**Battery rail cart for greenhouse aisles**

**Who and why**
- Rental firms place these carts with vegetable growers for the season. Pickers carry crates up to 100 m along a paved service aisle.
- Users change often. Carts get knocked, overloaded and left in the wet.

**The product**
- A battery-driven harvest cart on two ground rails, supplied with both ends of its line.
- Volume: 300 a year. Low price matters more than looks.

**Load and duty**
- 300 kg on the bed, including two crates of 600 x 440 mm placed lengthwise.
- A step for one standing person, 800 N.
- 400 N push on the top of the handle.
- 1.57 m/s top speed; 48 V supply, 500 W drive.
- 40 loaded runs of 100 m, with empty returns, on one charge.

**Size and mass**
- At most 2.0 m long and 620 mm wide over everything that sticks out.
- Bed no higher than 220 mm; handle top 800 to 1,050 mm above the paving.
- Empty cart under 100 kg.

**Track and surroundings**
- Level paving. Growers lay the track themselves, so the rail spacing may be out by 3 mm either way.
- Damp air, dripping water, soil and small stones. The cart must brake on damp rails.

**Safety**
- It can be called from along the aisle and runs only while someone commands it. Let go at full speed, it stops within 1.6 m.
- It stops by itself for a person on the line, and has an emergency stop.
- It survives meeting the end of the line at full speed with load and rider.
- It can't drive while charging.

**Service**
- Drive upkeep and battery changes with hand tools, cart on its rails.

**Maker**
- A general metalworking firm that cuts, forms, machines, welds and coats, with outside suppliers for castings, mouldings, plastics, electronics and standard drive parts.

The designer's answer:

## What the aisle asks of the cart

I take 95 kg for the empty cart with its ballast, so it weighs 395 kg laden and 475 kg with a rider. With a rolling drag of 2%, assumed for dirty rails, the laden cart needs 395 x 9.81 x 0.02 = 77 N to keep moving.

- **Start** at 0.6 m/s²: 395 x 0.6 + 77 = 314 N.
- **Stop** at 1.05 m/s²: 395 x 1.05 - 77 = 338 N through the driven wheels.
- **End of the line**: 475 x 1.57² / 2 = 585 J.

| Choice | Taken | Rejected, and why |
|---|---|---|
| Rail | Angle laid ridge up, grooved wheels | Flat bar and flanged wheels: damp grip is 0.15 x 1,830 = 275 N, under the 314 N for a laden start |
| Gauge errors | Right wheels guide, left ones float 4 mm each way | Four fixed wheels: a 3 mm error makes them climb the ridges |
| Drive | Gearmotor and chain | Motor round the axle: needs a hollow-shaft gearhead, and the wheelset comes out with it |
| Line ends | Steel strips read by sensors | Counted distance: slip and pushing by hand spoil the count |
| Side tubes | 40 x 40 x 2 | 30 x 30 x 2: sags about 13 mm under load, against 5 mm |

## A low bed over grooved wheels

The wheels roll on 100 mm and measure 116 mm outside. Their tops reach 128 mm above the paving, and a cross member passes over the front pair. Risers of 40 mm between bearings and frame put its underside at 144 mm. With 40 mm tube and a 1.5 mm deck, the bed lies at 185 mm.

The bearings hang under the side tubes, 230 mm from the middle. Hub and spacer fit inboard of them, which gives rail centres of 350 mm.

The battery box stands at the front, behind a 150 mm step. The handle follows, then the bed. A rider at the step's edge turns the cart about the front axle with 800 x 0.165 = 132 N m. Without ballast the empty cart's 84 kg hold back some 370 N m, with their centre of mass estimated at 450 mm behind that axle. That is too little once someone also pulls the handle forward, so a flat bar of 10.5 kg is welded across the frame, 1,475 mm behind the front axle. It adds 10.5 x 9.81 x 1.475 = 152 N m, which makes about 522 N m.

Each side tube carries half the payload over a 1,485 mm wheelbase. The bending moment is about 317 N m, and 317,000 / 3,470 gives 91 MPa.

## Pulling and stopping on damp rails

The front axle is driven. It bears most of the empty cart, and about 1,830 N laden. The 90 degree ridge wedges into the groove and multiplies grip by 1.41: 1,830 x 0.15 x 1.41 = 387 N. That covers stopping only with the drag's help: without it, 395 x 1.05 = 415 N are needed. A laden start at 0.8 m/s² would take 395 x 0.8 + 77 = 393 N, more than the grip, so the controller's ramp takes 2.6 s to full speed, which is 0.6 m/s². Both need a wet test.

| Travel drive | Needed | Available |
|---|---|---|
| Steady, laden | 77 N | 1.6 N m x 10 x 0.85 / 0.05 m = 270 N |
| Start, laden | 314 N | 430 N at the 20 A limit |
| Chain | about 530 N at peak | 08B chain, breaking near 18 kN |
| Holding | level track | spring brake, 1.5 N m x 10 / 0.05 m = 300 N |

The 3,000 rpm motor drives through a 6:1 gearhead and 12:20 sprockets. The axle turns at 300 rpm, which gives 1.57 m/s. The gearhead slides 10 mm each way in its plate, and a jack bolt sets the chain.

## Where the line ends

A steel strip lies under its sensor for the last 2.3 m of travel at each end. Over it the cart may only creep toward that end, at 0.16 m/s. Slowing from full speed takes 1.57² / (2 x 1.05) = 1.2 m. If that fails, two polyurethane buffers, rated together for 720 J at 12 kN each, take the impact. At 120 mm they are a fifth longer than the 300 J size and take a fifth more at the same force. They meet the frame at tube height. The tube is only half as high as a buffer, so an 8 mm steel plate on each buffer's face spreads the push over all of it. Braced stops carry the force into anchored footings.

## Pieces and how they are made

At 300 a year no piece earns its own mould or forming die. Most sheet is laser cut and folded on a radius equal to its thickness. Tube is sawn.

| Pieces | Material | Process |
|---|---|---|
| Rails, ties | S235 angle 30 x 30 x 3, flat 40 x 4 | sawn; ties drilled |
| End stops, cheeks, slow-down strips | S235, 4, 2.5 and 1.5 mm | laser; stops and strips folded |
| Buffer plates | S235, 8 mm | laser |
| Ballast | S235 flat 160 x 20 | sawn |
| Frame members | S235 tube 40 x 40 x 2 | sawn, drilled where bolted |
| Risers, motor plate, sensor bracket | S235, 4, 4 and 3 mm | laser, folded |
| Deck, obstacle tabs, gussets | S235, 1.5, 3 and 4 mm | laser |
| Step | S235, 2.5 mm | turret punched, folded |
| Handle; sleeves | S355 tube 25 x 2.5; S235 tube 30 x 2 | bent, drilled; sawn, drilled |
| Axles, wheels | C45 | turned; keyways milled or broached |
| Spacers, float stops | S235 tube 32 x 5 | sawn |
| Box, lid; chain hood, guard, cover | DC01, 1.2; 1.5 mm | laser, folded; cover flat |
| Keeper, battery kerb and bar | S235, 2 mm | laser, folded |
| Equipment panel | aluminium 5052-H32, 2 mm | laser |
| Sensor skids | acetal | sawn, drilled |
| Battery mat, pad | EPDM, foam | die cut |
| Control board | FR4 | etched, populated, varnished |

A 400 N push to the rear puts 200 N on each handle leg, 657 mm above its clamp bolt: 131,400 / 906 = 145 MPa. A clamp bolt and a foot bolt hold each leg.

Bought parts are the gearmotor with brake, chain and sprockets, pillow blocks, buffers, batteries, hinges, lock, controls, sensors, remote and power electrics.

## Power, people and cables

Four 12 V, 12 Ah lead-acid blocks give 48 V and 576 Wh. Lithium would be lighter, but the mass limit doesn't need it and the price does matter. The box is vented under the lid, because lead-acid gasses; drains in the floor let air in and water out.

The radio remote and the switch on the box are both hold-to-run. Contactor and brake hang on one 12 V loop through the stop button, the charging relay and the brake-release switch. Any of these stops the cart without the processor. An infrared sensor under each end looks 2.3 m along the line.

Motor and sensor leads leave through two split grommets in the box floor. The motor's leads hang in a loop, so that it can slide. The three rear sensor leads run in clips under the cross members. No cable crosses a moving joint.

## Building and servicing it

1. Weld the track in a jig that holds the gauge; fit the buffers and glue their plates on.
2. Weld and coat the frame with its ballast, then set its rivet nuts.
3. Build both wheelsets on the bench and bolt them under the frame.
4. Hang the gearmotor, close the chain, fit the guard, tension the chain and fit its side cover.
5. Bolt on the box, lower in the wired panel, then fit controls, batteries, lid and handle.

Two bolts free the chain cover sideways on the rails, for oiling and for reaching the motor bolts. Batteries lift out once their bar is off.

## Check against the brief

| Target | Verdict |
|---|---|
| 300 kg payload | To be tested: side tubes 91 MPa; the deck, as a clamped strip over its widest 350 mm bay, about 150 MPa. That strip yields, at 235 MPa, under some 470 kg; overloads and knocks need their own test |
| Two crates lengthwise | Met: 1,200 mm of crates on about 1,375 mm of free bed |
| Step 800 N | Met by calculation: about 170 MPa under one 100 mm wide foot, where S235 yields at 235 |
| Handle 400 N | Pushed rearward, met: 145 MPa against the 355 of S355. Pushed forward, 0.91 m above the rails, not shown: the empty cart tips at about 522 / 0.91 = 574 N, but with a rider at 429 N, on an estimated centre of mass. The ballast has to be sized again from the weighed cart. Without the ballast, a cart that came out at 72 kg would tip at about 350 N |
| 1.57 m/s, 48 V, 500 W | Met: 300 rpm on 100 mm wheels gives 1.57 m/s; four 12 V blocks; 1.6 N m at 3,000 rpm is 503 W |
| 40 runs a charge | To be tested: about 240 Wh estimated, against half of 576 Wh |
| Length, width | Met: 1,800 of 2,000 mm; 561 of 620 mm, from aerial to lock |
| Bed, handle height | Met: 185 mm, with 220 allowed, and 935 mm, within 800 to 1,050 |
| Under 100 kg | To be tested: the pieces add up to some 84 kg; the ballast makes that 95 kg, which leaves 5 kg for the rear brake, bumpers, beams and second button |
| Gauge error 3 mm | Met: 4 mm float each way |
| Damp, drips, stones | To be tested |
| Braking on damp rails | To be tested: 338 N needed with 2% drag and 415 N with none, 366 N left after load transfer, at an assumed friction of 0.15 and with the load spread over both crates; a load heaped at the rear may slip. The rear axle must share the braking: all the weight then grips, with 3,875 x 0.15 x 1.41 = 820 N; the split has to be worked out |
| Called from along the aisle, runs only on command | Remote and switch are both hold-to-run; radio range over 100 m to be tested |
| Stop within 1.6 m | To be tested: 0.24 m in a 0.15 s time-out plus 1.17 m of braking is 1.41 m |
| Stops for a person | Missed off the middle: one narrow beam at each end. Beams must cover the full 500 mm, and be tested; the outer ones will see the end stops too, so the cart halts short of each line end and creeps in on a fresh press of the key |
| Emergency stop | To be tested: with a rider on the otherwise empty cart, the spring brake slows it at about 300 / 175 = 1.7 m/s², which may tip it when the rider stands at the step's edge; the button is only 425 mm above the paving. The ballast must be proven in this very stop |
| End impact | Met for the buffers' energy only: 585 J against a rated 2 x 360 = 720 J. At 12 kN each, the end member sees about 12,000 x 55 / 3,470 = 190 MPa of its 235. The stops' welds and anchors are still to be worked out, and so is what up to 24,000 / 475 = 51 m/s² does to rider, crates and the far wheels, which may lift. Without the steel plates the frame would meet only the middle 40 mm or so of each 80 mm buffer, 61% of its face, good for some 440 J |
| No driving on charge | Met only while the leads are whole: the charging plug powers a relay that opens the stop loop. With a broken lead to the socket's third contact the cart could drive, so plugging in must break the loop itself |
| Service on the rails | Batteries and chain oiling met; reach to the jack bolt, some 320 mm in under the frame, and to the left wheels' grease nipples, 7.5 mm from the wheel's face, to be tested |
| Low price | Not costed: bought parts and shop hours must be priced at 300 a year before release |

**Weak spots**
- The emergency stop is lower than the 600 mm that standards ask. I kept the controls on the box, so that no lead runs up the handle; the price is a stop that is harder to reach. There is no second stop, bumper or toe guard. A second button must go on the handle's crossbar, some 900 mm up, with a lead up the handle after all, and a low contact bumper across each end, to stop the creeping cart and keep toes out. From full speed the cart runs on for over a metre after a touch, so there only the beams protect. The bumpers must sit below the beams and stay clear of the end stops while the buffers are squeezed.
- With a rider on the empty cart, a forward pull of about (522 - 132) / 0.91 = 429 N on the handle tips it; without the ballast some 260 N would do. The margin over the 400 N asked is only 7%, and if the cart without ballast comes out at 72 kg instead of 84 kg, it needs 13 kg of it. A pull test with a rider must settle the bar's size once the cart is weighed.
- The chain guard clears the paving by 16 mm and the ties by 12 mm; the sensor skids clear the strips by 6 mm.
- Deck, rails, chain hood, box back and lid are light and need a load test. The rails rely on the paving under them, so hollows must be packed.

## Still able to tip, slip and hit feet

The model that follows has no brake on the rear axle, no beams over the full width, no contact bumpers, no second stop button and no switch in the charging socket that breaks the stop loop itself. All of them hold up its release, and their mass must go through the sums for pulling and stopping. Still to be worked out are the split of the braking, the places of the beams, the travel of the bumpers, the end stops' welds and anchors, what a full-speed impact does to rider, crates and far wheels, and a way for the button's lead past the lid, which leans on the handle when open.

design.py (build123d, millimetres) builds the pieces and their assembly, and ends with product, the parts list, where each made piece names the folder of its shop programs. Its other words: bodies: what moves as one, the first standing still; joins: how the copies of a body hold; joints: a tree, each at 0 in the pose drawn; holds_by: the pair that keeps a setting, or hand, or load; lifts_off: kept on by its weight, or free to be pulled out; stops: copies that meet at the end of a range; couples: gears, screws, belts and cables; cables: drawn only; order: each copy with the way it comes from, and how far; show: about six seconds of the product at work; in_place: wound, tied or threaded where it sits; carries: the load of its use; yearly: how many are made in a year; spec: the ratings, loads, sizes and flows of such a product; drives: what moves each axis; tools: tool points with their payload; unit: two parts of one bought reducer or screw. Part 1 of 4:

FILE: design.py
"""Battery harvest cart for a greenhouse aisle, on one section of its ground track. It runs along Y, step end toward -Y."""

import math
import random

from build123d import *


# Track: the line is as long as the house, some 100 m. Its middle is left out, so the slow-down strips of its two ends lie side by side
GAUGE = 350
RAIL, RAIL_T = 30, 3  # angle EN 10056, laid ridge up
TRACK_L, TRACK_Y = 3950, -1100  # length and front end
TIE_W, TIE_T, TIE_PITCH, TIES = 40, 4, 770, 6
ANCHOR_HOLE, ANCHOR_X = 11, 50  # inboard of the chain guard; the M10 anchors in the paving are left out
STOP_L, STOP_W, STOP_H = 190, 80, 205
STOP_ANCHORS = (26, 165)  # from the stop's face; its two M12 anchors, bonded into a concrete footing, are left out
CHEEK_T, CHEEK_X, CHEEK_TIP, CHEEK_IN = 2.5, 18, 10, 5
BUFFER_D, BUFFER_L, BUFFER_M, BUFFER_STUD = 80, 120, 12, 30  # a pair takes 720 J with 12 kN each; at full speed the laden cart brings 487 J, with a rider 585
BUFFER_PLATE_T = 8
STRIP_L, STRIP_W, STRIP_H, STRIP_T = 1360, 50, 15, 1.5  # two lengths, end to end, lie under the sensor for the last 2.3 m of travel
RAMP_L, RAMP_W, RAMP_ANGLE = 55, 42, 15  # at a strip's free end
LANES_X = (-100, 0)  # of strip and sensor, for the front and for the rear end of the line
SIN45 = math.sin(math.radians(45))
RIDGE = (RAIL + RAIL_T) * SIN45
TIE_L = GAUGE - 2 * (RAIL - RAIL_T) * SIN45
TIES_Y = [TRACK_Y + TRACK_L / 2 + (k - (TIES - 1) / 2) * TIE_PITCH for k in range(TIES)]
STRIP_Z = TIE_T + STRIP_H
STRIP_LEG_L = STRIP_L - 2 * STRIP_T

# Wheelsets
DRIVE_Y, WHEELBASE = 15, 1485  # the drive axle lies at the step and bears 1.8 kN of the laden cart's 3.9
ROLL_D, WHEEL_D, WHEEL_W = 100, 116, 30
GROOVE_ANGLE, FLARE_ANGLE, CONTACT = 85, 100, 3  # the groove bears CONTACT to each side of the ridge and opens beyond
RELIEF_W, RELIEF_D = 2, 91
HUB_D, HUB_L, RECESS_D, RECESS_L, RECESS_R = 45, 15, 94, 4, 2
SPACER_D, SPACER_T = 32, 5
AXLE_D, AXLE_L, WHEEL_BORE, BORE, SEAT_PLAY = 30, 500, 25, 20, 0.02  # wheels 25 H7/h7, bearings 20
FLOAT, FLOAT_PLAY = 4, 0.04  # the left wheels slide so far each way on greased seats, and follow the gauge; the right ones guide the cart
SHOULDER_R, JOURNAL_R, JOURNAL_IN = 1.5, 0.8, 0.5  # under load and rider these fillets see 110 MPa, where C45 lasts at 235
LEAD_IN, WHEEL_LEAD_IN = 1, 1.6  # the wheel's clears the shoulder's fillet
CENTRE_HOLE = 5
WHEEL_KEY = (8, 7, 28, 4, 3.3)  # DIN 6885 A: width, height, length, depth in the shaft, depth in the hub
SPROCKET_KEY = (8, 7, 25, 4, 3.3)
PINION_KEY = (5, 5, 25, 3, 2.3)
WHEEL_KEY_X = 186
WHEEL_KEYWAY = WHEEL_KEY[0] + 0.07  # D10, the sliding fit of DIN 6885, so that a left wheel floats along its key
HUB_SCREW = (6, 10)  # set screw: diameter, length
BLOCK_H, BLOCK_L, BLOCK_W, BLOCK_BOLTS, BLOCK_FOOT, BLOCK_TOP, BLOCK_BODY = 33.3, 127, 38, 95, 14, 65, 22  # UCP204
INSERT_D, INSERT_W, INNER_D, INNER_L, INNER_SHORT = 47, 17, 28.2, 31, 12.7  # UC204
GRUB, GRUB_L, GRUB_Z, GRUB_TURNS = 6, 6, 13.5, (120, 240)
AXLE_Z = RIDGE - CONTACT + ROLL_D / 2
IDLE_Y = DRIVE_Y + WHEELBASE
SHOULDER_X = (GAUGE - WHEEL_W) / 2 + RECESS_L
WHEEL_SCREW_Z = (WHEEL_W + HUB_L) / 2
HUB_X = (GAUGE + WHEEL_W) / 2 + HUB_L
SEATS = {  # of the left (-1) and right (1) wheel: diameter, and how far from the middle it starts and ends
    -1: (WHEEL_BORE - FLOAT_PLAY, SHOULDER_X - FLOAT, HUB_X + FLOAT),
    1: (WHEEL_BORE - SEAT_PLAY, SHOULDER_X, HUB_X - JOURNAL_IN),
}

# Grease nipple, DIN 71412 A M6
GREASE_NIPPLE_D = 6  # thread, major diameter
GREASE_NIPPLE_DEEP = 5.5  # length of the thread
GREASE_NIPPLE_AF = 7  # hexagon, across flats
GREASE_NIPPLE_BODY = 3  # height of the hexagon
GREASE_NIPPLE_ANGLE = 0  # the head's lean from the thread's axis
GREASE_NIPPLE_Z = 3  # height at which the head's axis leaves the thread's
GREASE_NIPPLE_OUT = 0  # along the head's axis to its foot
GREASE_NIPPLE_HEAD = 6.5  # diameter of the head's bead, which the coupler grips

# Frame
WIDTH, LENGTH, STEP = 500, 1800, 150
TUBE, TUBE_T, TUBE_R = 40, 2, 4  # EN 10219
PLATE_T, BRACKET_T, SHEET_T, DECK_T, STEP_T = 4, 2, 1.2, 1.5, 2.5  # each is bent on a radius of its own thickness
EDGE_BREAK = 0.3  # on the axles' shoulders, and on the large sheets' edges that a hand meets; small pieces are tumbled
RISER_L, RISER_H = 146, 40
BALLAST_W, BALLAST_T, BALLAST_AHEAD = 160, 20, 10  # a flat bar, so far ahead of the idle axle that it clears the sensor bracket
HOLE = {3: 3.4, 4: 4.5, 5: 5.5, 6: 6.6, 8: 9, 10: 11, 12: 13.5}  # clearance holes ISO 273
RIVET_NUT = {5: (7, 10, 13, 5.5, 1), 6: (9, 13, 15.5, 6.5, 1.5), 8: (11, 16, 18, 8, 1.5)}  # hole, head, length, thread length, head height
LENTIL_L, LENTIL_W, LENTIL_H, LENTIL_PITCH = 24, 3, 1.2, 40
LENTIL_COLUMNS, LENTIL_ROWS, LENTIL_Y = 12, 3, -118
TAPE_L, TAPE_W, TAPE_T = 492, 35, 0.2
SEAT_Z = AXLE_Z + BLOCK_H
FRAME_Z = SEAT_Z + RISER_H
FRAME_TOP = FRAME_Z + TUBE
DECK_Z = FRAME_TOP + DECK_T
FRONT_Y, REAR_Y = STEP_T - STEP, LENGTH - STEP
SIDE_X = (WIDTH - TUBE) / 2
SPACER_L = SIDE_X - INNER_SHORT - HUB_X
FLOAT_STOP_L = SPACER_L - FLOAT
BUFFER_Z = FRAME_Z + TUBE / 2

# Box and lid
BOX_D, BOX_H = 210, 320
SKIRT, LID_OVER, LID_BACK = 20, 4, 0.5
TRIM_TOP, TRIM_LIP, TRIM_GRIP = 3, 1.2, 8
RIM_Y, LEDGE_DROP = 178, 11  # the rear wall steps in under the lid: its ledge roofs the electrics and sheds the lid's drip
DRAIN_D, DRAIN_PITCH, DRAINS, DECK_DRAIN_D = 10, 50, 4, 16  # in the floor: water goes out and air comes in
VENT_L, VENT_W, VENTS_Y, VENT_DROP = 40, 3, (70, 130), 10.5  # the air leaves behind the lid's side skirts
FIT = 0.1  # between sheets that are welded
BOX_BOLTS_Y, BAR_Y = (16, 165), 67
HINGE_X, HINGE_L, HINGE_T, KNUCKLE_D, HINGE_PIN, LEAF = 125, 60, 2, 6, 3, 30
HINGE_SCREWS, HINGE_DROP, HINGE_HOLE = 36, 23, 6  # the holes leave room to set the lid square
LID_STUD_L, LID_STUD_FLANGE, LID_STUD_NECK = 8, 5.5, 2  # ISO 13918 PT M4
LOCK_Y, LOCK_DROP = 40, 52
LOCK_D, LOCK_FLAT, LOCK_L, LOCK_HEAD, LOCK_HEAD_H, LOCK_PLUG = 16, 13.5, 16, 20, 6, 11
CAM_L, CAM_W, CAM_T, CAM_PLAY = 30, 13, 2, 1
KEEPER_W, KEEPER_FOOT, KEEPER_BITE, KEEPER_SILL, WINDOW_W, WINDOW_H = 26, 26, 7, 8, 10, 32
GROMMET_HOLE, GROMMET_D, GROMMET_LIP, GROMMET_SLIT = 25, 29, 2, 0.2  # the bare hole passes every plug
SENSOR_GROMMET_X, GROMMET_Y, DECK_CABLE_HOLE = -135, 190, 34
LID_Z = DECK_Z + BOX_H
WALL_H = BOX_H - SHEET_T - TRIM_TOP
LEDGE_H = WALL_H - LEDGE_DROP
FLOOR_Z = DECK_Z + SHEET_T
HINGE_Y, HINGE_Z = BOX_D + KNUCKLE_D / 2, LID_Z - SHEET_T - HINGE_T / 2
LOCK_Z = LID_Z - LOCK_DROP
KEEPER_H = LOCK_DROP - SHEET_T + CAM_W / 2 + CAM_PLAY + KEEPER_SILL

# Handle
HANDLE_D, HANDLE_T, HANDLE_R, HANDLE_H, HANDLE_Y = 25, 2.5, 65, 750, 239
SLEEVE_D, SLEEVE_T, SLEEVE_L, CLAMP_Z, FOOT_BOLT_Z = 30, 2, 100, 82, 18
GUSSET_L, GUSSET_H, GUSSET_TIP, GUSSET_IN = 90, 60, 8, 11  # it stands inboard of the bolts
NOTCH_W, NOTCH_PAST = 38, 6  # in the deck: sleeve and gusset stand on the side member
WELD_NUT_AF, WELD_NUT_H = 14, 6.5  # DIN 929 M8
CLAMP_BOLT_L, FOOT_BOLT_L, FOOT_BOLT_TIP, LEG_HOLE = 16, 40, 6.8, 10
HANDLE_X = (WIDTH - HANDLE_D) / 2
LEG_L = DECK_T + HANDLE_H - HANDLE_D / 2
SLEEVE_Y = HANDLE_Y + (SLEEVE_D - HANDLE_D) / 2 - SLEEVE_T  # both bolts push the leg against the sleeve's front
GUSSET_Y = SLEEVE_Y + math.sqrt((SLEEVE_D / 2) ** 2 - GUSSET_IN**2)
FOOT_BOLT_Y = HANDLE_Y - math.sqrt((HANDLE_D / 2 - HANDLE_T) ** 2 - (FOOT_BOLT_TIP / 2) ** 2)  # its tip, inside the leg
CROSS_Y = (0, 120, SLEEVE_Y, 480, 860, 1250)
GUARD_BOLTS_Y, MOTOR_BAY, CLIPS_Y = CROSS_Y[1:4], CROSS_Y[2:4], CROSS_Y[2:]
LID_OPEN = 90 + math.degrees(math.asin((HANDLE_Y - HANDLE_D / 2 - HINGE_Y - LID_Z + HINGE_Z) / (HINGE_Y + LID_OVER - 2 * SHEET_T)))  # it leans on the handle

# Chain drive, ISO 606 08B-1
PITCH, ROLLER, LINKS, TOOTH_W = 12.7, 8.51, 70, 7.2
LINK_H, LINK_INSIDE, LINK_OUTSIDE, LINK_T, CHAIN_PIN, CHAIN_W = 11.8, 7.75, 11.3, 1.55, 4.45, 17
SPROCKET_N, SPROCKET_HUB, PINION_N, PINION_HUB, SPROCKET_L = 20, 55, 12, 34, 28
PINION_SCREW, SPROCKET_SCREW_Z = (5, 6), 14
CHAIN_X, MOTOR_X, MOTOR_Z = 110, 85, 83
ADJUST = 10  # the motor slides so far each way
PLATE_UP, PLATE_DOWN, PLATE_SIDE, PLATE_ARM = 88, 59, 73, 30
LUG_Y, LUG_W, LUG_L, JACK_X, JACK_L = -86, 40, 33, -17, 50
GUARD_X, GUARD_Z, GUARD_AHEAD, GUARD_NOSE, GUARD_DEEP, GUARD_FLANGE, GUARD_SLOT, GUARD_BOLT_X = 146, 16, 58, 30, 54, 32, 36, 164
GUARD_RIM, TONGUE_W, HOOD_W, HOOD_LAP = 10, 44, 53, 4  # a tongue of guard or hood shuts the other's slot for the axle
HATCH_L, HATCH_Z = 140, 27  # the guard's opening for oiling the chain and for the motor's four bolts
CHAIN_COVER_L, CHAIN_COVER_H, CHAIN_COVER_Z, CHAIN_COVER_BOLTS = 186, 113, 25, 166  # it comes off sideways, between rail and frame
GUARD_Y = DRIVE_Y - GUARD_AHEAD
SPROCKET_R, PINION_R = (PITCH / 2 / math.sin(math.pi / n) for n in (SPROCKET_N, PINION_N))
CENTRES = LINKS * PITCH / 3
for _ in range(8):  # the centre distance at which the chain closes
    TAPER = math.asin((SPROCKET_R - PINION_R) / CENTRES)
    CENTRES = (LINKS - SPROCKET_N * (0.5 + TAPER / math.pi) - PINION_N * (0.5 - TAPER / math.pi)) * PITCH / 2 / math.cos(TAPER)
RUN = CENTRES * math.cos(TAPER) / PITCH
MOTOR_Y = DRIVE_Y + math.sqrt(CENTRES**2 - (MOTOR_Z - AXLE_Z) ** 2)
SPROCKET_KEY_X = CHAIN_X + (SPROCKET_L - TOOTH_W) / 2
GUARD_TOP, GUARD_T = FRAME_Z - RIVET_NUT[6][4], DECK_T

# Gearmotor; lengths run back from its mounting face
GEAR_RATIO, SUN_D, PLANET_D, RING_D, PLANET_PIN, MESH = 6, 12, 24, 76, 8, 0.2
GEAR_SQUARE, GEAR_BOLTS, GEAR_FLANGE, GEAR_THREAD = 110, 92, 22, 16  # four M8 on a circle of 130: a socket passes outside both runs of the chain
GEAR_D, SPIGOT_D, OUTPUT_D, OUTPUT_L = 86, 50, 16, 50
OUTPUT_BEARING, ROTOR_BEARING, OUTPUT_SEAL = (20, 42, 12), (12, 28, 8), (20, 35, 7)  # 6004, 6001, DIN 3760
OUTPUT_BEARINGS_AT, ROTOR_BEARINGS_AT = (16, 29), (74, 178)
CARRIER_D, CARRIER_AT, GEARS_AT, GEAR_L = 56, 32, 44, 62
MOTOR_D, STATOR_D, ROTOR_D, AIR_GAP, STACK_L, STACK_AT, SLOTS, POLES = 110, 98, 52, 0.7, 50, 95, 12, 8
SHIELD_L, COVER_L, MOTOR_L, HALL_AT = 14, 22, 190, 162
OUTLET_D, OUTLET_L, OUTLET_Y = 20, 56, 34
BRAKE_D, BRAKE_L, BRAKE_SHAFT, BRAKE_DISC_D, BRAKE_DISC_T, ARMATURE_T, BRAKE_GAP = 76, 32, 10, 58, 5.5, 4, 0.15
BRAKE_OUTLET_D, BRAKE_OUTLET_L, BRAKE_OUTLET_AT = 10, 46, 212
LEVER_R, LEVER_W, LEVER_T, LEVER_GRIP, LEVER_TURN = 50, 20, 4, 95, 40  # the grip ends just inside the cart's left side
MOTOR_GROMMET_X = MOTOR_X - MOTOR_L + COVER_L / 2

# Sensors and cable clips
SENSOR_D, SENSOR_PITCH, SENSOR_L, SENSOR_NUT_AF, SENSOR_NUT_H = 18, 1, 60, 24, 4
SENSOR_GAP, SENSOR_BEHIND = 9, 70  # of an assured 16; so close behind the idle axle, the full load changes the gap by 0.7
SKID_L, SKID_W, SKID_H, SKID_PROUD, SKID_BORE, SKID_BOLTS = 100, 40, 30, 3, 19, 52  # it stands proud of the sensor's face
SENSOR_BRACKET_W, SENSOR_BRACKET_H, SENSOR_BRACKET_T, SENSOR_BRACKET_TIP = 160, 120, 3, 20
EYE_DROP, EYE_NOSE, EYE_TAB_W, EYE_TAB_H = 25, 20, 30, 42  # the obstacle sensors look along the line from under the frame
CLIP_D, CLIP_W, CLIP_T, CLIP_LINER, CLIP_REACH = 9, 12, 0.8, 1.5, 12.5
SENSOR_Y, SENSOR_Z = IDLE_Y + SENSOR_BEHIND, STRIP_Z + SENSOR_GAP
SENSOR_BRACKET_X, SENSOR_BRACKET_Z = sum(LANES_X) / 2, SENSOR_Z - SKID_PROUD + SKID_H
SENSOR_BRACKET_L = 2 * (REAR_Y - TUBE - SENSOR_Y)
EYES_Y = (CROSS_Y[0] - TUBE / 4, REAR_Y - TUBE / 2)

# Cables
POWER_D, CONTROL_D, SIGNAL_D, PAIR_D, HALL_D, COAX_D, INHIBIT_D = 3.6, 2.2, 4, 3, 5, 1.8, 1.4
BUNDLE = 3  # from the middle of a grommet to each cable
DRIP_Z = 75  # the motor's cables hang in a loop, which lets it slide
CLIP_AXIS, CLIP_Z = CLIP_D / 2 + CLIP_LINER + CLIP_T, FRAME_Z - RIVET_NUT[5][4]
MOTOR_LEADS = {"U": (-BUNDLE, BUNDLE, POWER_D), "V": (BUNDLE, BUNDLE, POWER_D), "W": (BUNDLE, -BUNDLE, POWER_D), "hall": (-BUNDLE, -BUNDLE, HALL_D)}
SENSOR_LEADS = {"front": (-5, 2, SIGNAL_D), "rear": (5, 2, SIGNAL_D), "behind": (0, 6, SIGNAL_D), "ahead": (-BUNDLE, -4, SIGNAL_D), "brake": (BUNDLE, -4, SIGNAL_D)}

# Batteries
BATTERY_W, BATTERY_L, BATTERY_H, BATTERIES = 98, 151, 98, 4
POST, POST_H, POST_X, POST_Y = 10, 6, 35, 140
MAT_T, PAD_T, PAD_SQUEEZE = 3, 10, 3
BAR_L, BAR_W, BAR_H, STUD_L = 484, 30, 20, 140
KERB_L, KERB, BATTERY_PLAY = 390, 18, 2
BATTERY_FRONT = SHEET_T + TRIM_LIP + BATTERY_PLAY
PACK_L = BATTERIES * BATTERY_W
BATTERY_Z = FLOOR_Z + MAT_T
BAR_Z = BATTERY_Z + BATTERY_H + PAD_T - PAD_SQUEEZE
BATTERY_X = [(k - (BATTERIES - 1) / 2) * BATTERY_W for k in range(BATTERIES)]

# Equipment panel; places on it are (across, up from its lower edge)
PANEL_W, PANEL_H, PANEL_T, PANEL_Z, STANDOFF_L = 420, 230, 2, 250, 8
PANEL_SCREWS = [(x, z) for x in (-180, 180) for z in (12, 135)]
CLINCH, CLINCH_SHANK = {4: (5.4, 7.9, 2), 6: (8.7, 11, 4)}, 0.9  # hole, body, height
CLINCH_HOLE = CLINCH[4][0]
STANDOFF_D = {3: 4.2, 5: 7.1}
FOOT_T, FOOT_EAR, TERMINAL, TERMINAL_L = 2, 12, 8, 6
CONTROLLER, CONTROLLER_AT = (150, 75, 40), (25, 190)
CONTACTOR, CONTACTOR_AT = (46, 44, 40), (167, 185)
BREAKER, BREAKER_AT = (46, 40, 32), (167, 90)
FUSE_BOX, FUSE_BOX_AT = (28, 30, 26), (97, 85)
CONVERTER, CONVERTER_AT = (44, 32, 22), (-174, 80)
RESISTOR, RESISTOR_AT, RESISTOR_X, RESISTOR_H = (30, 16, 14), (-50, 70), 10, 7
POWER_H, STUD_X = 20, 15
CONTROLLER_LEADS = {"signal": -63, "hall": -47, "U": -25, "V": -9, "W": 7, "minus": 37, "plus": 63}
FUSE_X, FUSE_H, COIL_H, CONVERTER_X, CONVERTER_H = 7, 7, 31, 10, 12
BOARD_L, BOARD_W, BOARD_T, BOARD_R, BOARD_AT = 120, 90, 1.6, 3, (-140, 181)
BOARD_HOLE, BOARD_HOLES = 3.2, [(x, y) for x in (-55.5, 55.5) for y in (-40, 40)]
PLUG_Y, PLUG_WALL = -38, 0.85
PIN_ROW, LARGE_PIN_HOLE = 0.5, 1.7  # from a header's middle to its pins; the holes for a VH header
PLUG_SERIES = {"PH": (2, 2, 4.5, 8, 2), "XH": (2.5, 2.5, 5.8, 10, 3), "VH": (3.96, 2, 8.5, 16.5, 10)}  # JST: pitch, from the last pin to the end, width, mated height, amperes
PLUGS = {  # across, up, series, ways. Only the four sensors, which are wired alike, share a kind; every other lead fits its own header alone
    "supply": (-46, PLUG_Y, "XH", 2), "front": (-34, PLUG_Y, "XH", 3), "behind": (-21.5, PLUG_Y, "XH", 3), "ahead": (-9, PLUG_Y, "XH", 3), "rear": (3.5, PLUG_Y, "XH", 3),
    "brake": (16, PLUG_Y + 0.5, "VH", 3), "coil": (27, PLUG_Y, "PH", 3), "signal": (41.5, PLUG_Y, "XH", 6),
    "charger": (-45, -PLUG_Y, "PH", 2), "stop": (-33, -PLUG_Y, "XH", 5), "drive": (-12, -PLUG_Y, "PH", 4), "precharge": (40, -PLUG_Y, "XH", 4),
}
PLUG_NAMES = {
    ("XH", 2): "Two-way plug", ("XH", 3): "Three-way plug", ("XH", 4): "Four-way plug", ("XH", 5): "Five-way plug", ("XH", 6): "Six-way plug",
    ("PH", 2): "Small two-way plug", ("PH", 3): "Small three-way plug", ("PH", 4): "Small four-way plug", ("VH", 3): "Large three-way plug",
}
PLUG_PITCH = PLUG_SERIES["XH"][0]
SENSORS = ("front", "behind", "ahead", "rear")
AERIAL_PAD = (-52, 10)
PANEL_Y = BOX_D - SHEET_T - STANDOFF_L
BOARD_H = STANDOFF_L - PANEL_T

# Controls, on the left wall; places are (Y, Z). Nothing within 120 of the stop button stands as high, so that a palm or knee meets it alone
STOP_AT, KEY_AT, DRIVE_AT, GAUGE_AT, SOCKET_AT, AERIAL_AT = (158, 425), (145, 245), (108, 350), (102, 420), (110, 300), (185, 290)
BUTTON_D, BUTTON_HOLE, BUTTON_L, BEZEL_D, BEZEL_H, RING_H = 22, 22.3, 13, 30, 10, 6  # IEC 60947-5-1
CONTACTS_L, CONTACTS_DEEP, WIRE_DEEP, STOP_HEAD_D, STOP_RISE, STOP_TRAVEL, KNOB_RISE, KEY_RISE = 38, 47, 39, 40, 39, 5, 25, 36
GAUGE_D, GAUGE_L, SOCKET_D, SOCKET_L, SOCKET_PINS, AERIAL_D, AERIAL_L, PANEL_PLAY = 28, 24, 16, 12, 7.6, 6, 10, 0.3
CAP_D, CAP_H, WHIP_L = 22, 12, 55
SOCKET_CONTACTS = {name: Vector(0, SOCKET_PINS / 2).rotate(Axis.Z, 120 * k) for k, name in enumerate(("inhibit", "plus", "minus"))}
WALL_X = -WIDTH / 2

# Cargo and remote
CRATE_L, CRATE_W, CRATE_H, CRATE_T, CRATE_RIB, CRATE_Y = 600, 440, 260, 3, 12, (565, 1170)
TOMATO_D, TOMATO_H = 80, 68
REMOTE, REMOTE_AT = (40, 85, 15), (120, 1560)

UP, DOWN = (Align.CENTER, Align.CENTER, Align.MIN), (Align.CENTER, Align.CENTER, Align.MAX)
SIDES = (-1, 1)
CUT = Mode.SUBTRACT


def bent(path, t):
    """Section of folded sheet. The path runs along one face through its sharp corners; the metal lies to its left."""
    points = [Vector(p) for p in path]
    lefts = [(b - a).normalized().rotate(Axis.Z, 90) for a, b in zip(points, points[1:])]
    others = [p + n * t for p, n in zip(points, [lefts[0], *((a + b) / (1 + a.dot(b)) for a, b in zip(lefts, lefts[1:])), lefts[-1]])]
    with BuildSketch() as section:
        Polygon(*points, *others[::-1], align=None)
        for a, b, corner, other in zip(lefts, lefts[1:], points[1:], others[1:]):
            outer, inner = (corner, other) if a.cross(b).Z > 0 else (other, corner)
            fillet(section.vertices().sort_by_distance(outer)[0], 2 * t)
            fillet(section.vertices().sort_by_distance(inner)[0], t)
    return section.sketch


def cut_edges(part, t, axis, *levels):
    """Both edges of each cut face of a sheet that lies square to the axis at one of those levels."""
    faces = [face for face in part.faces().filter_by(axis) if any(abs(face.center().dot(axis.direction) - level) < 0.01 for level in levels)]
    cuts = [face for face in faces if abs(min(edge.length for edge in face.edges()) - t) < 0.01]
    return ShapeList(edge for face in cuts for edge in face.edges() if edge.length > t + 0.01)


def half_section(*points):
    """A face in XZ from (radius, height) points, to be revolved about Z."""
    with BuildSketch(Plane.XZ) as section:
        Polygon(*points, align=None)
    return section.sketch


def tube_section():
    with BuildSketch(Plane.YZ) as section:
        RectangleRounded(TUBE, TUBE, TUBE_R)
        RectangleRounded(TUBE - 2 * TUBE_T, TUBE - 2 * TUBE_T, TUBE_R - TUBE_T, mode=CUT)
    return section.sketch


def mitres(length):
    """Plan of a frame member with both ends cut at 45 degrees; its short side faces +Y."""
    with BuildSketch() as plan:
        Polygon((-length / 2 - TUBE / 2, -TUBE), (length / 2 + TUBE / 2, -TUBE), (length / 2 - 1.5 * TUBE, TUBE), (1.5 * TUBE - length / 2, TUBE), align=None)
    return plan.sketch


# ---------------------------------------------------------------- track


def make_rail():
    with BuildPart() as rail:
        with BuildSketch(Plane.YZ):
            Polygon((0, 0), (RAIL, 0), (RAIL, RAIL_T), (RAIL_T, RAIL_T), (RAIL_T, RAIL), (0, RAIL), align=None)
        extrude(amount=TRACK_L)
    return rail.part


def make_tie():
    """Its bevelled ends lie under the rails' toes; it is welded while a jig holds both ridges to the gauge."""
    with BuildPart() as tie:
        with BuildSketch(Plane.XZ):
            Trapezoid(TIE_L, TIE_T, 45)
        extrude(amount=TIE_W / 2, both=True)
        with GridLocations(2 * ANCHOR_X, 0, 2, 1):
            Hole(ANCHOR_HOLE / 2)
    return tie.part


def make_end_stop():
    """Its face, Y = 0, is welded to a rail's end and carries the buffer, level with the cart's frame; its foot is anchored."""
    with BuildPart() as stop:
        extrude(Plane.YZ * bent([(-STOP_L, 0), (0, 0), (0, STOP_H)], PLATE_T), STOP_W / 2, both=True)
        with Locations(*[(0, -y) for y in STOP_ANCHORS], Location((0, 0, BUFFER_Z), (-90, 0, 0))):
            Hole(HOLE[BUFFER_M] / 2, PLATE_T)
    return stop.part


def make_stop_cheek():
    """Two of them brace an end stop's face against its foot. The corner is cut back for the bend."""
    length, height = (size - PLATE_T - CHEEK_IN for size in (STOP_L, STOP_H))
    with BuildPart() as cheek:
        with BuildSketch():
            Polygon((CHEEK_IN, 0), (length, 0), (length, CHEEK_TIP), (CHEEK_TIP, height), (0, height), (0, CHEEK_IN), align=None)
        extrude(amount=CHEEK_T)
    return cheek.part


def make_buffer_plate():
    """Glued to a buffer's face, so that the frame, which is only half as high, squeezes all of it."""
    with BuildPart() as plate:
        Cylinder(BUFFER_D / 2, BUFFER_PLATE_T, align=UP)
    return plate.part


def make_slow_down_strip():
    """A channel that stands on the ties, with its top at Z = 0. At X = 0 it is welded to its twin; the other end is a ramp.
    While a sensor sees it, the cart only creeps toward that end of the line."""
    tip = Vector(STRIP_L, 0) + Vector(RAMP_L, 0).rotate(Axis.Z, -RAMP_ANGLE)
    with BuildPart() as strip:
        extrude(Plane.YZ * bent([(STRIP_W / 2, -STRIP_H), (STRIP_W / 2, 0), (-STRIP_W / 2, 0), (-STRIP_W / 2, -STRIP_H)], STRIP_T), STRIP_LEG_L, dir=(1, 0, 0))
        extrude(Plane.XZ * bent([tip, (STRIP_L, 0), (0, 0)], STRIP_T), RAMP_W / 2, both=True)
    return strip.part


# ---------------------------------------------------------------- frame


def make_side_member():
    """Drilled through both walls, so that one piece serves both sides; the lower holes drain it."""
    with BuildPart() as member:
        extrude(tube_section(), (REAR_Y - FRONT_Y) / 2, both=True)
        extrude(mitres(REAR_Y - FRONT_Y), TUBE, both=True, mode=Mode.INTERSECT)
        with Locations(*[(y - (REAR_Y + FRONT_Y) / 2, 0) for y in (*BOX_BOLTS_Y, BAR_Y)]):
            Hole(RIVET_NUT[8][0] / 2)
    return member.part


def make_end_member():
    with BuildPart() as member:
        extrude(tube_section(), WIDTH / 2, both=True)
        extrude(mitres(WIDTH), TUBE, both=True, mode=Mode.INTERSECT)
    return member.part


CROSS_HOLES = [(SENSOR_GROMMET_X + CLIP_REACH, RIVET_NUT[5][0]), (GUARD_BOLT_X, RIVET_NUT[6][0])]


def make_cross_member():
    """The holes in its underside take the rivet nuts for a cable clip and the chain guard."""
    with BuildPart() as member:
        extrude(tube_section(), WIDTH / 2 - TUBE, both=True)
        with BuildSketch():
            for x, d in CROSS_HOLES:
                with Locations((x, 0)):
                    Circle(d / 2)
        extrude(amount=-TUBE, mode=CUT)
    return member.part


def make_ballast():
    """Lies between the side members near the idle axle, and keeps the empty cart from tipping about the drive axle."""
    with BuildPart() as ballast:
        Box(WIDTH - 2 * TUBE, BALLAST_W, BALLAST_T)
    return ballast.part


def make_riser():
    with BuildPart() as riser:
        extrude(Plane.YZ * bent([(-RISER_L / 2, RISER_H), (-RISER_L / 2, 0), (RISER_L / 2, 0), (RISER_L / 2, RISER_H)], PLATE_T), BLOCK_W / 2, both=True)
        with GridLocations(0, BLOCK_BOLTS, 1, 2):
            Hole(HOLE[10] / 2)
    return riser.part


PLATE_FRONT, PLATE_REAR = MOTOR_BAY[0] + TUBE / 2 - MOTOR_Y, MOTOR_BAY[1] - TUBE / 2 - MOTOR_Y


def motor_plate_outline():
    with BuildSketch() as outline:
        Polygon((-PLATE_SIDE, -PLATE_DOWN), (PLATE_SIDE, -PLATE_DOWN), (PLATE_SIDE, PLATE_ARM), (PLATE_REAR, PLATE_ARM), (PLATE_REAR, PLATE_UP), (PLATE_FRONT, PLATE_UP), (PLATE_FRONT, PLATE_ARM), (-PLATE_SIDE, PLATE_ARM), align=None)
        fillet(outline.vertices().filter_by(lambda v: abs(abs(v.X) - PLATE_SIDE) < 0.01), PLATE_T)
        SlotCenterToCenter(2 * ADJUST, SPIGOT_D + 1, mode=CUT)
        with GridLocations(GEAR_BOLTS, GEAR_BOLTS, 2, 2):
            SlotCenterToCenter(2 * ADJUST, HOLE[8], mode=CUT)
    return outline.sketch


def make_motor_plate():
    """Lies in XY about the motor's axis. The gearhead slides in its slots, and the lug takes the jack bolt."""
    with BuildPart() as plate:
        extrude(motor_plate_outline(), PLATE_T)
        extrude(Plane.XZ * bent([(-PLATE_SIDE, PLATE_T), (LUG_Y, PLATE_T), (LUG_Y, -LUG_L)], PLATE_T), LUG_W / 2, both=True)
        with Locations(Location((LUG_Y, 0, JACK_X), (0, 90, 0))):
            Cylinder(HOLE[8] / 2, PLATE_T, align=UP, mode=CUT)
    return plate.part


SKID_HOLES = [(x, s * SKID_BOLTS / 2) for x in LANES_X for s in SIDES]


def make_sensor_bracket():
    """A stirrup whose legs are welded to the rear end member. The limit sensors are screwed into its floor, with a skid under each."""
    half, rear, t = SENSOR_BRACKET_W / 2, SENSOR_BRACKET_L / 2, SENSOR_BRACKET_T
    with BuildPart() as bracket:
        extrude(Plane.XZ * bent([(-half, SENSOR_BRACKET_H), (-half, 0), (half, 0), (half, SENSOR_BRACKET_H)], t), rear, both=True)
        with BuildSketch(Plane.YZ):
            Polygon((-rear, SENSOR_BRACKET_TIP), (rear - SENSOR_BRACKET_TIP, SENSOR_BRACKET_H), (-rear, SENSOR_BRACKET_H), align=None)
        extrude(amount=half, both=True, mode=CUT)
        with Locations(*[(x - SENSOR_BRACKET_X, 0) for x in LANES_X]):
            Hole(SENSOR_D / 2)  # tapped M18 x 1
        with Locations(*[(x - SENSOR_BRACKET_X, y) for x, y in SKID_HOLES]):
            Hole(HOLE[6] / 2)
    return bracket.part


def make_sensor_skid():
    """Lies along X round a limit sensor's head, which looks through plastic unharmed. Its slopes push stones off the strip."""
    with BuildPart() as skid:
        with BuildSketch(Plane.XZ):
            Trapezoid(SKID_L, SKID_H, 45, rotation=180)
        extrude(amount=SKID_W / 2, both=True)
        Hole(SKID_BORE / 2)
        with GridLocations(SKID_BOLTS, 0, 2, 1):
            Hole(6 / 2)  # tapped M6
    return skid.part


def make_obstacle_tab():
    """Its upper edge, Y = 0, is welded under the frame."""
    with BuildPart() as tab:
        with BuildSketch() as outline:
            Rectangle(EYE_TAB_W, EYE_TAB_H, align=(Align.CENTER, Align.MAX))
            fillet(outline.vertices().group_by(Axis.Y)[0], PLATE_T)
            with Locations((0, -EYE_DROP)):
                Circle((SENSOR_D + PANEL_PLAY) / 2, mode=CUT)
        extrude(amount=SENSOR_BRACKET_T)
    return tab.part


BOX_NUTS = [(s * SIDE_X, y) for y in (*BOX_BOLTS_Y, BAR_Y) for s in SIDES]  # the last two take the battery studs
GROMMETS = [(x, GROMMET_Y) for x in (MOTOR_GROMMET_X, SENSOR_GROMMET_X)]
DRAIN_HOLES = [(k * DRAIN_PITCH, GROMMET_Y) for k in range(DRAINS)]
DECK_NUT_HOLE = RIVET_NUT[8][1] + 2
NOTCH_L = NOTCH_W / 2 + GUSSET_Y - SLEEVE_Y + GUSSET_L + NOTCH_PAST


def deck_outline():
    with BuildSketch() as outline:
        Rectangle(WIDTH, REAR_Y, align=(Align.CENTER, Align.MIN))
        fillet(outline.vertices().group_by(Axis.Y)[-1], TUBE_R)
        with Locations(*BOX_NUTS):
            Circle(DECK_NUT_HOLE / 2, mode=CUT)
        with Locations(*GROMMETS):
            Circle(DECK_CABLE_HOLE / 2, mode=CUT)
        with Locations(*DRAIN_HOLES):
            Circle(DECK_DRAIN_D / 2, mode=CUT)
        with Locations(*[(s * (HANDLE_X + NOTCH_W / 2), SLEEVE_Y - NOTCH_W / 2) for s in SIDES]):
            RectangleRounded(2 * NOTCH_W, NOTCH_L, NOTCH_PAST, align=(Align.CENTER, Align.MIN), mode=CUT)
    return outline.sketch


def make_deck():
    """Its edges are broken, but for those that the step and the box cover."""
    with BuildPart() as deck:
        extrude(deck_outline(), DECK_T)
        lower, upper = (face.outer_wire().edges() for face in deck.faces().filter_by(Axis.Z).sort_by(Axis.Z))
        chamfer(lower.filter_by(lambda e: e.center().Y > FIT) + upper.filter_by(lambda e: e.center().Y > BOX_D), EDGE_BREAK)
    return deck.part


LENTILS = [((k - (LENTIL_COLUMNS - 1 - odd) / 2) * LENTIL_PITCH, LENTIL_Y + (row + odd / 2) * LENTIL_PITCH, 45 - 90 * odd) for odd in (0, 1) for row in range(LENTIL_ROWS) for k in range(LENTIL_COLUMNS - odd)]


def make_step():
    with BuildPart() as lentil:
        with BuildSketch():
            SlotOverall(LENTIL_L + 2 * LENTIL_H, LENTIL_W + 2 * LENTIL_H)
        extrude(amount=LENTIL_H, taper=45)
    with BuildPart() as step:
        extrude(Plane.YZ * bent([(0, STEP_T), (-STEP, STEP_T), (-STEP, -TUBE)], STEP_T), WIDTH / 2, both=True)
        chamfer(cut_edges(step, STEP_T, Axis.X, -WIDTH / 2, WIDTH / 2) + cut_edges(step, STEP_T, Axis.Z, -TUBE), EDGE_BREAK)
        with Locations(*[Location((x, y, STEP_T), angle) for x, y, angle in LENTILS]):
            add(lentil.part)
        with Locations(*[Location((x, y, 0), angle) for x, y, angle in LENTILS]):
            add(lentil.part, mode=CUT)
    return step.part


def make_sleeve():
    with BuildPart() as sleeve:
        with BuildSketch():
            Circle(SLEEVE_D / 2)
            Circle(SLEEVE_D / 2 - SLEEVE_T, mode=CUT)
        extrude(amount=SLEEVE_L)
        with Locations(*[Location((0, 0, z), (-90, 0, 0)) for z in (FOOT_BOLT_Z, CLAMP_Z)]):
            Cylinder(HOLE[8] / 2, SLEEVE_D, align=UP, mode=CUT)
    return sleeve.part


GUSSET = [(0, 0), (GUSSET_L, 0), (GUSSET_L, GUSSET_TIP), (GUSSET_TIP, GUSSET_H), (0, GUSSET_H)]


def make_gusset():
    with BuildPart() as gusset:
        with BuildSketch():
            Polygon(*GUSSET, align=None)
        extrude(amount=PLATE_T)
    return gusset.part


def make_handle():
    """The foot bolt goes through a leg's rear wall and bears inside its front one, so the leg can neither swing nor pull out."""
    with BuildPart() as handle:
        with BuildLine(Plane.XZ) as path:
            FilletPolyline((-HANDLE_X, 0), (-HANDLE_X, LEG_L), (HANDLE_X, LEG_L), (HANDLE_X, 0), radius=HANDLE_R)
        with BuildSketch(Plane((-HANDLE_X, 0, 0))):
            Circle(HANDLE_D / 2)
            Circle(HANDLE_D / 2 - HANDLE_T, mode=CUT)
        sweep(path=path.line)
        with Locations(*[Location((s * HANDLE_X, 0, FOOT_BOLT_Z), (-90, 0, 0)) for s in SIDES]):
            Cylinder(LEG_HOLE / 2, HANDLE_D, align=UP, mode=CUT)
    return handle.part


GUARD_REAR, HOOD_X, HOOD_Z = MOTOR_BAY[1] + TUBE / 2, MOTOR_X + PLATE_T, MOTOR_Z - PLATE_DOWN
RELIEF = 4 * GUARD_T  # at a corner between two flanges
HOOD_WALLS = [(GUARD_Y + RELIEF, MOTOR_Y - PLATE_SIDE + HOOD_LAP), (MOTOR_Y + PLATE_SIDE - HOOD_LAP, GUARD_REAR - RELIEF)]
HOOD_NOSE = GUARD_NOSE - RELIEF - (HOOD_Z - GUARD_Z)  # both are bevelled at the front, and ride over what lies on the paving


def make_chain_hood():
    """Roof and inner wall of the chain case, to both sides of the motor plate. The outside of that wall is X = 0."""
    (front, _), (_, rear) = HOOD_WALLS
    with BuildPart() as hood:
        with Locations((RELIEF, front, FRAME_Z)):
            Box(HOOD_W - RELIEF, rear - front, GUARD_T, align=(Align.MIN, Align.MIN, Align.MAX))
        for start, end in HOOD_WALLS:
            extrude(Plane.XZ.offset(-end) * bent([(RELIEF, FRAME_Z), (0, FRAME_Z), (0, HOOD_Z)], GUARD_T), end - start)
        with BuildSketch(Plane.YZ):
            with Locations((DRIVE_Y, (AXLE_Z + HOOD_Z) / 2)):
                SlotCenterToCenter(AXLE_Z - HOOD_Z, GUARD_SLOT, rotation=90)
            Polygon((front, HOOD_Z), (front + HOOD_NOSE, HOOD_Z), (front, HOOD_Z + HOOD_NOSE), align=None)
        extrude(amount=GUARD_T, mode=CUT)
        chamfer(cut_edges(hood, GUARD_T, Axis.Z, HOOD_Z) + cut_edges(hood, GUARD_T, Axis.Y, front, rear), EDGE_BREAK)
    return hood.part


TONGUE_Z = AXLE_Z + GUARD_SLOT / 2


def make_hood_tongue():
    with BuildPart() as tongue:
        with BuildSketch():
            Rectangle(TONGUE_W, FRAME_Z - GUARD_T - TONGUE_Z, align=(Align.CENTER, Align.MIN))
        extrude(amount=GUARD_T)
    return tongue.part


NOSE_AT, NOSE_L, NOSE_END = (GUARD_Y + GUARD_NOSE / 2, GUARD_Z + GUARD_NOSE / 2), GUARD_NOSE / SIN45 - RELIEF, GUARD_NOSE + RELIEF / 2
FLANGE_Y = GUARD_BOLTS_Y[0] - TUBE / 2
COVER_BOLTS = [(MOTOR_Y + s * CHAIN_COVER_BOLTS / 2, MOTOR_Z) for s in SIDES]


def guard_openings(top):
    """Axle slot, hatch and the holes for the cover's nuts, as (Y, Z); slot and hatch run out at top."""
    with BuildSketch() as openings:
        with Locations((DRIVE_Y, (AXLE_Z + top) / 2)):
            SlotCenterToCenter(top - AXLE_Z, GUARD_SLOT, rotation=90)
        with Locations((MOTOR_Y, HATCH_Z)):
            RectangleRounded(HATCH_L, top, GUARD_T, align=(Align.CENTER, Align.MIN))
        with Locations(*COVER_BOLTS):
            Circle(CLINCH[6][0] / 2)
    return openings.sketch


def make_chain_guard():
    """Outer wall, ends and bottom of the chain case. The outside of its wall is X = 0; it goes on from below, and stays on for service."""
    low, high, rear = GUARD_Z + RELIEF, GUARD_TOP - RELIEF, GUARD_REAR - RELIEF
    nose = Plane((0, *NOSE_AT), x_dir=(1, 0, 0), z_dir=(0, -1, 1))
    with BuildPart() as guard:
        extrude(Plane.XZ.offset(-rear) * bent([(-GUARD_DEEP, GUARD_Z + GUARD_RIM), (-GUARD_DEEP, GUARD_Z), (0, GUARD_Z), (0, high)], GUARD_T), rear - GUARD_Y - NOSE_END)
        with Locations((-GUARD_DEEP, DRIVE_Y, GUARD_Z + GUARD_RIM)):
            Box(GUARD_T, TONGUE_W, AXLE_Z - GUARD_SLOT / 2 - GUARD_Z - GUARD_RIM, align=(Align.MIN, Align.CENTER, Align.MIN))
        extrude(Plane.XY.offset(low) * bent([(0, rear - RELIEF), (0, GUARD_REAR), (-GUARD_DEEP, GUARD_REAR)], GUARD_T), high - low)
        extrude(Plane.XY.offset(high) * bent([(-GUARD_DEEP, GUARD_Y), (0, GUARD_Y), (0, DRIVE_Y)], GUARD_T), GUARD_Z + NOSE_END - high)
        extrude(nose * bent([(-GUARD_DEEP, 0), (0, 0), (0, GUARD_NOSE)], GUARD_T), NOSE_L / 2, both=True)
        extrude(Plane.XZ.offset(-rear) * bent([(GUARD_FLANGE, GUARD_TOP), (-GUARD_T, GUARD_TOP), (-GUARD_T, high)], GUARD_T), rear - FLANGE_Y)
        extrude(Plane.YZ.offset(GUARD_FLANGE) * guard_openings(FRAME_Z), -GUARD_FLANGE - GUARD_T, mode=CUT)
        with Locations(*[(GUARD_BOLT_X - GUARD_X, y, GUARD_TOP) for y in GUARD_BOLTS_Y]):
            Hole(HOLE[6] / 2, GUARD_T)
        chamfer(cut_edges(guard, GUARD_T, Axis.X, -GUARD_DEEP, GUARD_FLANGE), EDGE_BREAK)
    return guard.part


def make_chain_cover():
    """Shuts the guard's hatch. Its origin is on the motor's axis."""
    with BuildPart() as cover:
        with BuildSketch():
            with Locations((0, CHAIN_COVER_Z - MOTOR_Z)):
                RectangleRounded(CHAIN_COVER_L, CHAIN_COVER_H, RELIEF, align=(Align.CENTER, Align.MIN))
            with GridLocations(CHAIN_COVER_BOLTS, 0, 2, 1):
                Circle(HOLE[6] / 2, mode=CUT)
        extrude(amount=GUARD_T)
    return cover.part


# ---------------------------------------------------------------- wheelsets

GROOVE_MOUTH = CONTACT + (WHEEL_D - ROLL_D) / 2 * math.tan(math.radians(FLARE_ANGLE / 2))
GROOVE_ROOT = ROLL_D / 2 - (CONTACT - RELIEF_W / 2) / math.tan(math.radians(GROOVE_ANGLE / 2))
FLANK = [(RELIEF_D / 2, RELIEF_W / 2), (GROOVE_ROOT, RELIEF_W / 2), (ROLL_D / 2, CONTACT), (WHEEL_D / 2, GROOVE_MOUTH)]


def circles(part, d, *heights):
    """The round edges of diameter d about Z, at those heights."""
    return part.edges().filter_by(GeomType.CIRCLE).filter_by(lambda e: any(abs(e.radius - d / 2) + abs(e.arc_center.Z - z) < 0.005 for z in heights))


def make_wheel():
    """Turns about Z with its groove at Z = 0 and its hub outboard, toward +Z."""
    side, hub, floor = WHEEL_W / 2, WHEEL_W / 2 + HUB_L, RECESS_L - WHEEL_W / 2
    with BuildPart() as wheel:
        revolve(half_section((WHEEL_BORE / 2, floor), (RECESS_D / 2, floor), (RECESS_D / 2, -side), (WHEEL_D / 2, -side), *[(r, -z) for r, z in FLANK[::-1]], *FLANK, (WHEEL_D / 2, side), (HUB_D / 2, side), (HUB_D / 2, hub), (WHEEL_BORE / 2, hub)), Axis.Z)
        fillet(circles(wheel, RECESS_D, floor) + circles(wheel, HUB_D, side), RECESS_R)
        chamfer(circles(wheel, WHEEL_D, side, -side) + circles(wheel, RECESS_D, -side) + circles(wheel, HUB_D, hub) + circles(wheel, WHEEL_BORE, hub), LEAD_IN)
        chamfer(circles(wheel, WHEEL_BORE, floor), WHEEL_LEAD_IN)
        Box(WHEEL_BORE / 2 + WHEEL_KEY[4], WHEEL_KEYWAY, 2 * hub, align=(Align.MIN, Align.CENTER, Align.CENTER), mode=CUT)
        with Locations(Location((0, 0, WHEEL_SCREW_Z), (0, -90, 0))):
            Cylinder(HUB_SCREW[0] / 2, HUB_D, align=UP, mode=CUT)  # tapped for the set screw of a fixed wheel, or the grease nipple of a floating one
    return wheel.part


def spacer_tube(length):
    with BuildPart() as spacer:
        with BuildSketch():
            Circle(SPACER_D / 2)
            Circle(SPACER_D / 2 - SPACER_T, mode=CUT)
        extrude(amount=length)
    return spacer.part


def make_wheel_spacer():
    """The bearing's inner ring is pushed up to it before its grub screws are set; the right wheel is then shut in against the axle's shoulder."""
    return spacer_tube(SPACER_L)


def make_float_stop():
    """Shut in between the left seat's end and the bearing's inner ring; it keeps the floating wheel off the pillow block."""
    return spacer_tube(FLOAT_STOP_L)


IDLE_KEYWAYS = [(s * WHEEL_KEY_X, WHEEL_BORE, WHEEL_KEY) for s in SIDES]
DRIVE_KEYWAYS = [*IDLE_KEYWAYS, (SPROCKET_KEY_X, AXLE_D, SPROCKET_KEY)]

def axle(keyways):
    """Bright bar along Z, with the floating wheel's seat toward -Z. It steps down to the journals only near the bearings, where it is bent least."""
    journal, end = BORE - SEAT_PLAY, AXLE_L / 2
    centre_deep = CENTRE_HOLE / 2 / math.tan(math.radians(30))
    left, right = ([(d / 2, s * z) for d, z in ((AXLE_D, start), (seat, start), (seat, stop), (journal, stop), (journal, end), (CENTRE_HOLE, end), (0, end - centre_deep))] for s, (seat, start, stop) in SEATS.items())
    with BuildPart() as bar:
        revolve(half_section(*left[::-1], *right), Axis.Z)
        for s, (seat, start, stop) in SEATS.items():
            fillet(circles(bar, seat, s * start), SHOULDER_R)
            fillet(circles(bar, journal, s * stop), JOURNAL_R)
            chamfer(circles(bar, AXLE_D, s * start), EDGE_BREAK)
            chamfer(circles(bar, seat, s * stop), LEAD_IN / 2)
            chamfer(circles(bar, journal, s * end), LEAD_IN)
        for z, d, (width, _, length, depth, _) in keyways:
            with BuildSketch(Plane.YZ.offset(d / 2 - depth)):
                with Locations((0, z)):
                    SlotOverall(length, width, rotation=90)
            extrude(amount=d, mode=CUT)
    return bar.part


def make_drive_axle():
    return axle(DRIVE_KEYWAYS)


def make_idle_axle():
    return axle(IDLE_KEYWAYS)


# ---------------------------------------------------------------- box

CONTROL_HOLES = [(STOP_AT, BUTTON_HOLE), (KEY_AT, BUTTON_HOLE), (DRIVE_AT, BUTTON_HOLE), (GAUGE_AT, GAUGE_D + PANEL_PLAY), (SOCKET_AT, SOCKET_D + PANEL_PLAY), (AERIAL_AT, AERIAL_D + PANEL_PLAY)]
LOCK_HOLE, LOCK_HOLE_FLAT = LOCK_D + 0.2, LOCK_FLAT + 0.2
BACK_W = WIDTH - 2 * (SHEET_T + FIT)
HINGE_HOLES = [(s * HINGE_X + k * HINGE_SCREWS / 2, HINGE_Z - HINGE_DROP) for s in SIDES for k in SIDES]
FLOOR_HOLES = [(BOX_NUTS, HOLE[8]), (GROMMETS, GROMMET_HOLE), (DRAIN_HOLES, DRAIN_D)]
BACK_HOLES = [([(x, PANEL_Z + z) for x, z in PANEL_SCREWS], HOLE[5]), (HINGE_HOLES, CLINCH_HOLE)]


def lock_hole():
    with BuildSketch() as double_d:
        Circle(LOCK_HOLE / 2)
        Rectangle(LOCK_HOLE_FLAT, 2 * LOCK_HOLE, mode=Mode.INTERSECT)
    return double_d.sketch


def make_box_shell():
    """Front and both sides, which step down to the rear wall's ledge."""
    with BuildPart() as shell:
        extrude(bent([(-WIDTH / 2, BOX_D), (-WIDTH / 2, 0), (WIDTH / 2, 0), (WIDTH / 2, BOX_D)], SHEET_T), WALL_H)
        with BuildSketch(Plane.YZ):
            with Locations((RIM_Y, LEDGE_H)):
                Rectangle(BOX_D - RIM_Y, LEDGE_DROP, align=Align.MIN)
            with Locations(*[(y, WALL_H - VENT_DROP) for y in VENTS_Y]):
                SlotOverall(VENT_L, VENT_W)
        extrude(amount=WIDTH, both=True, mode=CUT)
        with BuildSketch(Plane.YZ):
            for (y, z), d in CONTROL_HOLES:
                with Locations((y, z - DECK_Z)):
                    Circle(d / 2)
        extrude(amount=-WIDTH, mode=CUT)
        with BuildSketch(Plane.YZ):
            with Locations((LOCK_Y, LOCK_Z - DECK_Z)):
                add(lock_hole())
        extrude(amount=WIDTH, mode=CUT)
        chamfer(cut_edges(shell, SHEET_T, Axis.Y, BOX_D).filter_by(lambda e: abs(e.center().X) > WIDTH / 2 - FIT), EDGE_BREAK)  # the inner edges lie in the weld
    return shell.part


def make_box_back():
    """Floor, rear wall, ledge, and the rear of the rim on which the lid lies."""
    with BuildPart() as back:
        extrude(Plane.YZ * bent([(SHEET_T + FIT, 0), (BOX_D, 0), (BOX_D, LEDGE_H), (RIM_Y, LEDGE_H), (RIM_Y, WALL_H)], SHEET_T), BACK_W / 2, both=True)
        fillet(back.edges().filter_by(Axis.Z).group_by(Axis.Y)[0], 2 * SHEET_T)
        for places, d in FLOOR_HOLES:
            with Locations(*places):
                Hole(d / 2, SHEET_T)
        with BuildSketch(Plane.XZ):
            for places, d in BACK_HOLES:
                with Locations(*[(x, z - DECK_Z) for x, z in places]):
                    Circle(d / 2)
        extrude(amount=-BOX_D, mode=CUT)
    return back.part


def make_lid():
    """Its top is Z = 0. The skirts' ears close the corners; the rear edge, left free for the hinges, overhangs the box's rim by 30."""
    half, r = WIDTH / 2 + LID_OVER, 2 * SHEET_T
    with BuildPart() as lid:
        extrude(Plane.XZ.offset(LID_BACK - BOX_D) * bent([(half, -SKIRT), (half, 0), (-half, 0), (-half, -SKIRT)], SHEET_T), BOX_D - LID_BACK + LID_OVER - r)
        extrude(Plane.YZ * bent([(r, 0), (-LID_OVER, 0), (-LID_OVER, -SKIRT)], SHEET_T), half - r, both=True)
        with BuildSketch(Plane.XZ.offset(LID_OVER)):
            with Locations((0, -SKIRT)):
                Rectangle(2 * half, SKIRT - r - SHEET_T, align=(Align.CENTER, Align.MIN))
        extrude(amount=-SHEET_T)
        with BuildSketch(Plane.XZ.offset(LID_OVER - r)):
            with Locations(*[(s * (half - SHEET_T / 2), -SKIRT) for s in SIDES]):
                Rectangle(SHEET_T, SKIRT - r - SHEET_T, align=(Align.CENTER, Align.MIN))
        extrude(amount=r - SHEET_T - FIT)
        ear_tips = lid.edges().filter_by(Axis.Z).group_by(Axis.Y)[0].filter_by(lambda e: abs(e.center().X) > half - FIT)
        chamfer(cut_edges(lid, SHEET_T, Axis.Z, -SKIRT) + cut_edges(lid, SHEET_T, Axis.Y, BOX_D - LID_BACK) + ear_tips, EDGE_BREAK)
    return lid.part


def make_keeper():
    """Hangs under the lid; the lock's cam turns into its window, over the sill."""
    with BuildPart() as keeper:
        extrude(Plane.YZ * bent([(KEEPER_FOOT, 0), (0, 0), (0, -KEEPER_H)], BRACKET_T), KEEPER_W / 2, both=True)
        with BuildSketch(Plane.XZ):
            with Locations((0, KEEPER_SILL - KEEPER_H)):
                RectangleRounded(WINDOW_W, WINDOW_H, CAM_PLAY, align=(Align.CENTER, Align.MIN))
        extrude(amount=-BRACKET_T, mode=CUT)
    return keeper.part


def make_battery_bar():
    """A channel across the batteries. Its lock nuts are run down until the pad is squeezed by PAD_SQUEEZE."""
    with BuildPart() as bar:
        extrude(Plane.YZ * bent([(-BAR_W / 2, BAR_H), (-BAR_W / 2, 0), (BAR_W / 2, 0), (BAR_W / 2, BAR_H)], BRACKET_T), BAR_L / 2, both=True)
        with GridLocations(2 * SIDE_X, 0, 2, 1):
            Hole(HOLE[8] / 2)
    return bar.part


def make_battery_kerb():
    with BuildPart() as kerb:
        extrude(Plane.YZ * bent([(0, KERB), (0, 0), (KERB, 0)], BRACKET_T), KERB_L / 2, both=True)
    return kerb.part


def make_battery_mat():
    with BuildPart() as mat:
        with BuildSketch():
            RectangleRounded(PACK_L, BATTERY_L, MAT_T)
        extrude(amount=MAT_T)
    return mat.part


def make_battery_pad():
    with BuildPart() as pad:
        with BuildSketch():
            RectangleRounded(PACK_L, BAR_W, MAT_T)
        extrude(amount=PAD_T)
    return pad.part


def foot_holes(size):
    """Where a panel unit is screwed down: once in each ear, twice in a wide one."""
    return [(s * (size[0] + FOOT_EAR) / 2, y) for s in SIDES for y in ((-size[1] / 3, size[1] / 3) if size == CONTROLLER else (0,))]


UNITS = [(CONTROLLER, CONTROLLER_AT), (CONTACTOR, CONTACTOR_AT), (BREAKER, BREAKER_AT), (FUSE_BOX, FUSE_BOX_AT), (CONVERTER, CONVERTER_AT), (RESISTOR, RESISTOR_AT)]
UNIT_SCREWS = [(u + x, v + y) for size, (u, v) in UNITS for x, y in foot_holes(size)]
BOARD_SCREWS = [(BOARD_AT[0] + x, BOARD_AT[1] + y) for x, y in BOARD_HOLES]
PANEL_HOLES = [(UNIT_SCREWS, CLINCH_HOLE), (BOARD_SCREWS, STANDOFF_D[3]), (PANEL_SCREWS, STANDOFF_D[5])]


def make_equipment_panel():
    """Its front is Z = 0. It spreads the controller's heat."""
    with BuildPart() as panel:
        with BuildSketch():
            RectangleRounded(PANEL_W, PANEL_H, 2 * PANEL_T, align=(Align.CENTER, Align.MIN))
            for places, d in PANEL_HOLES:
                with Locations(*places):
                    Circle(d / 2, mode=CUT)
        extrude(amount=-PANEL_T)
    return panel.part
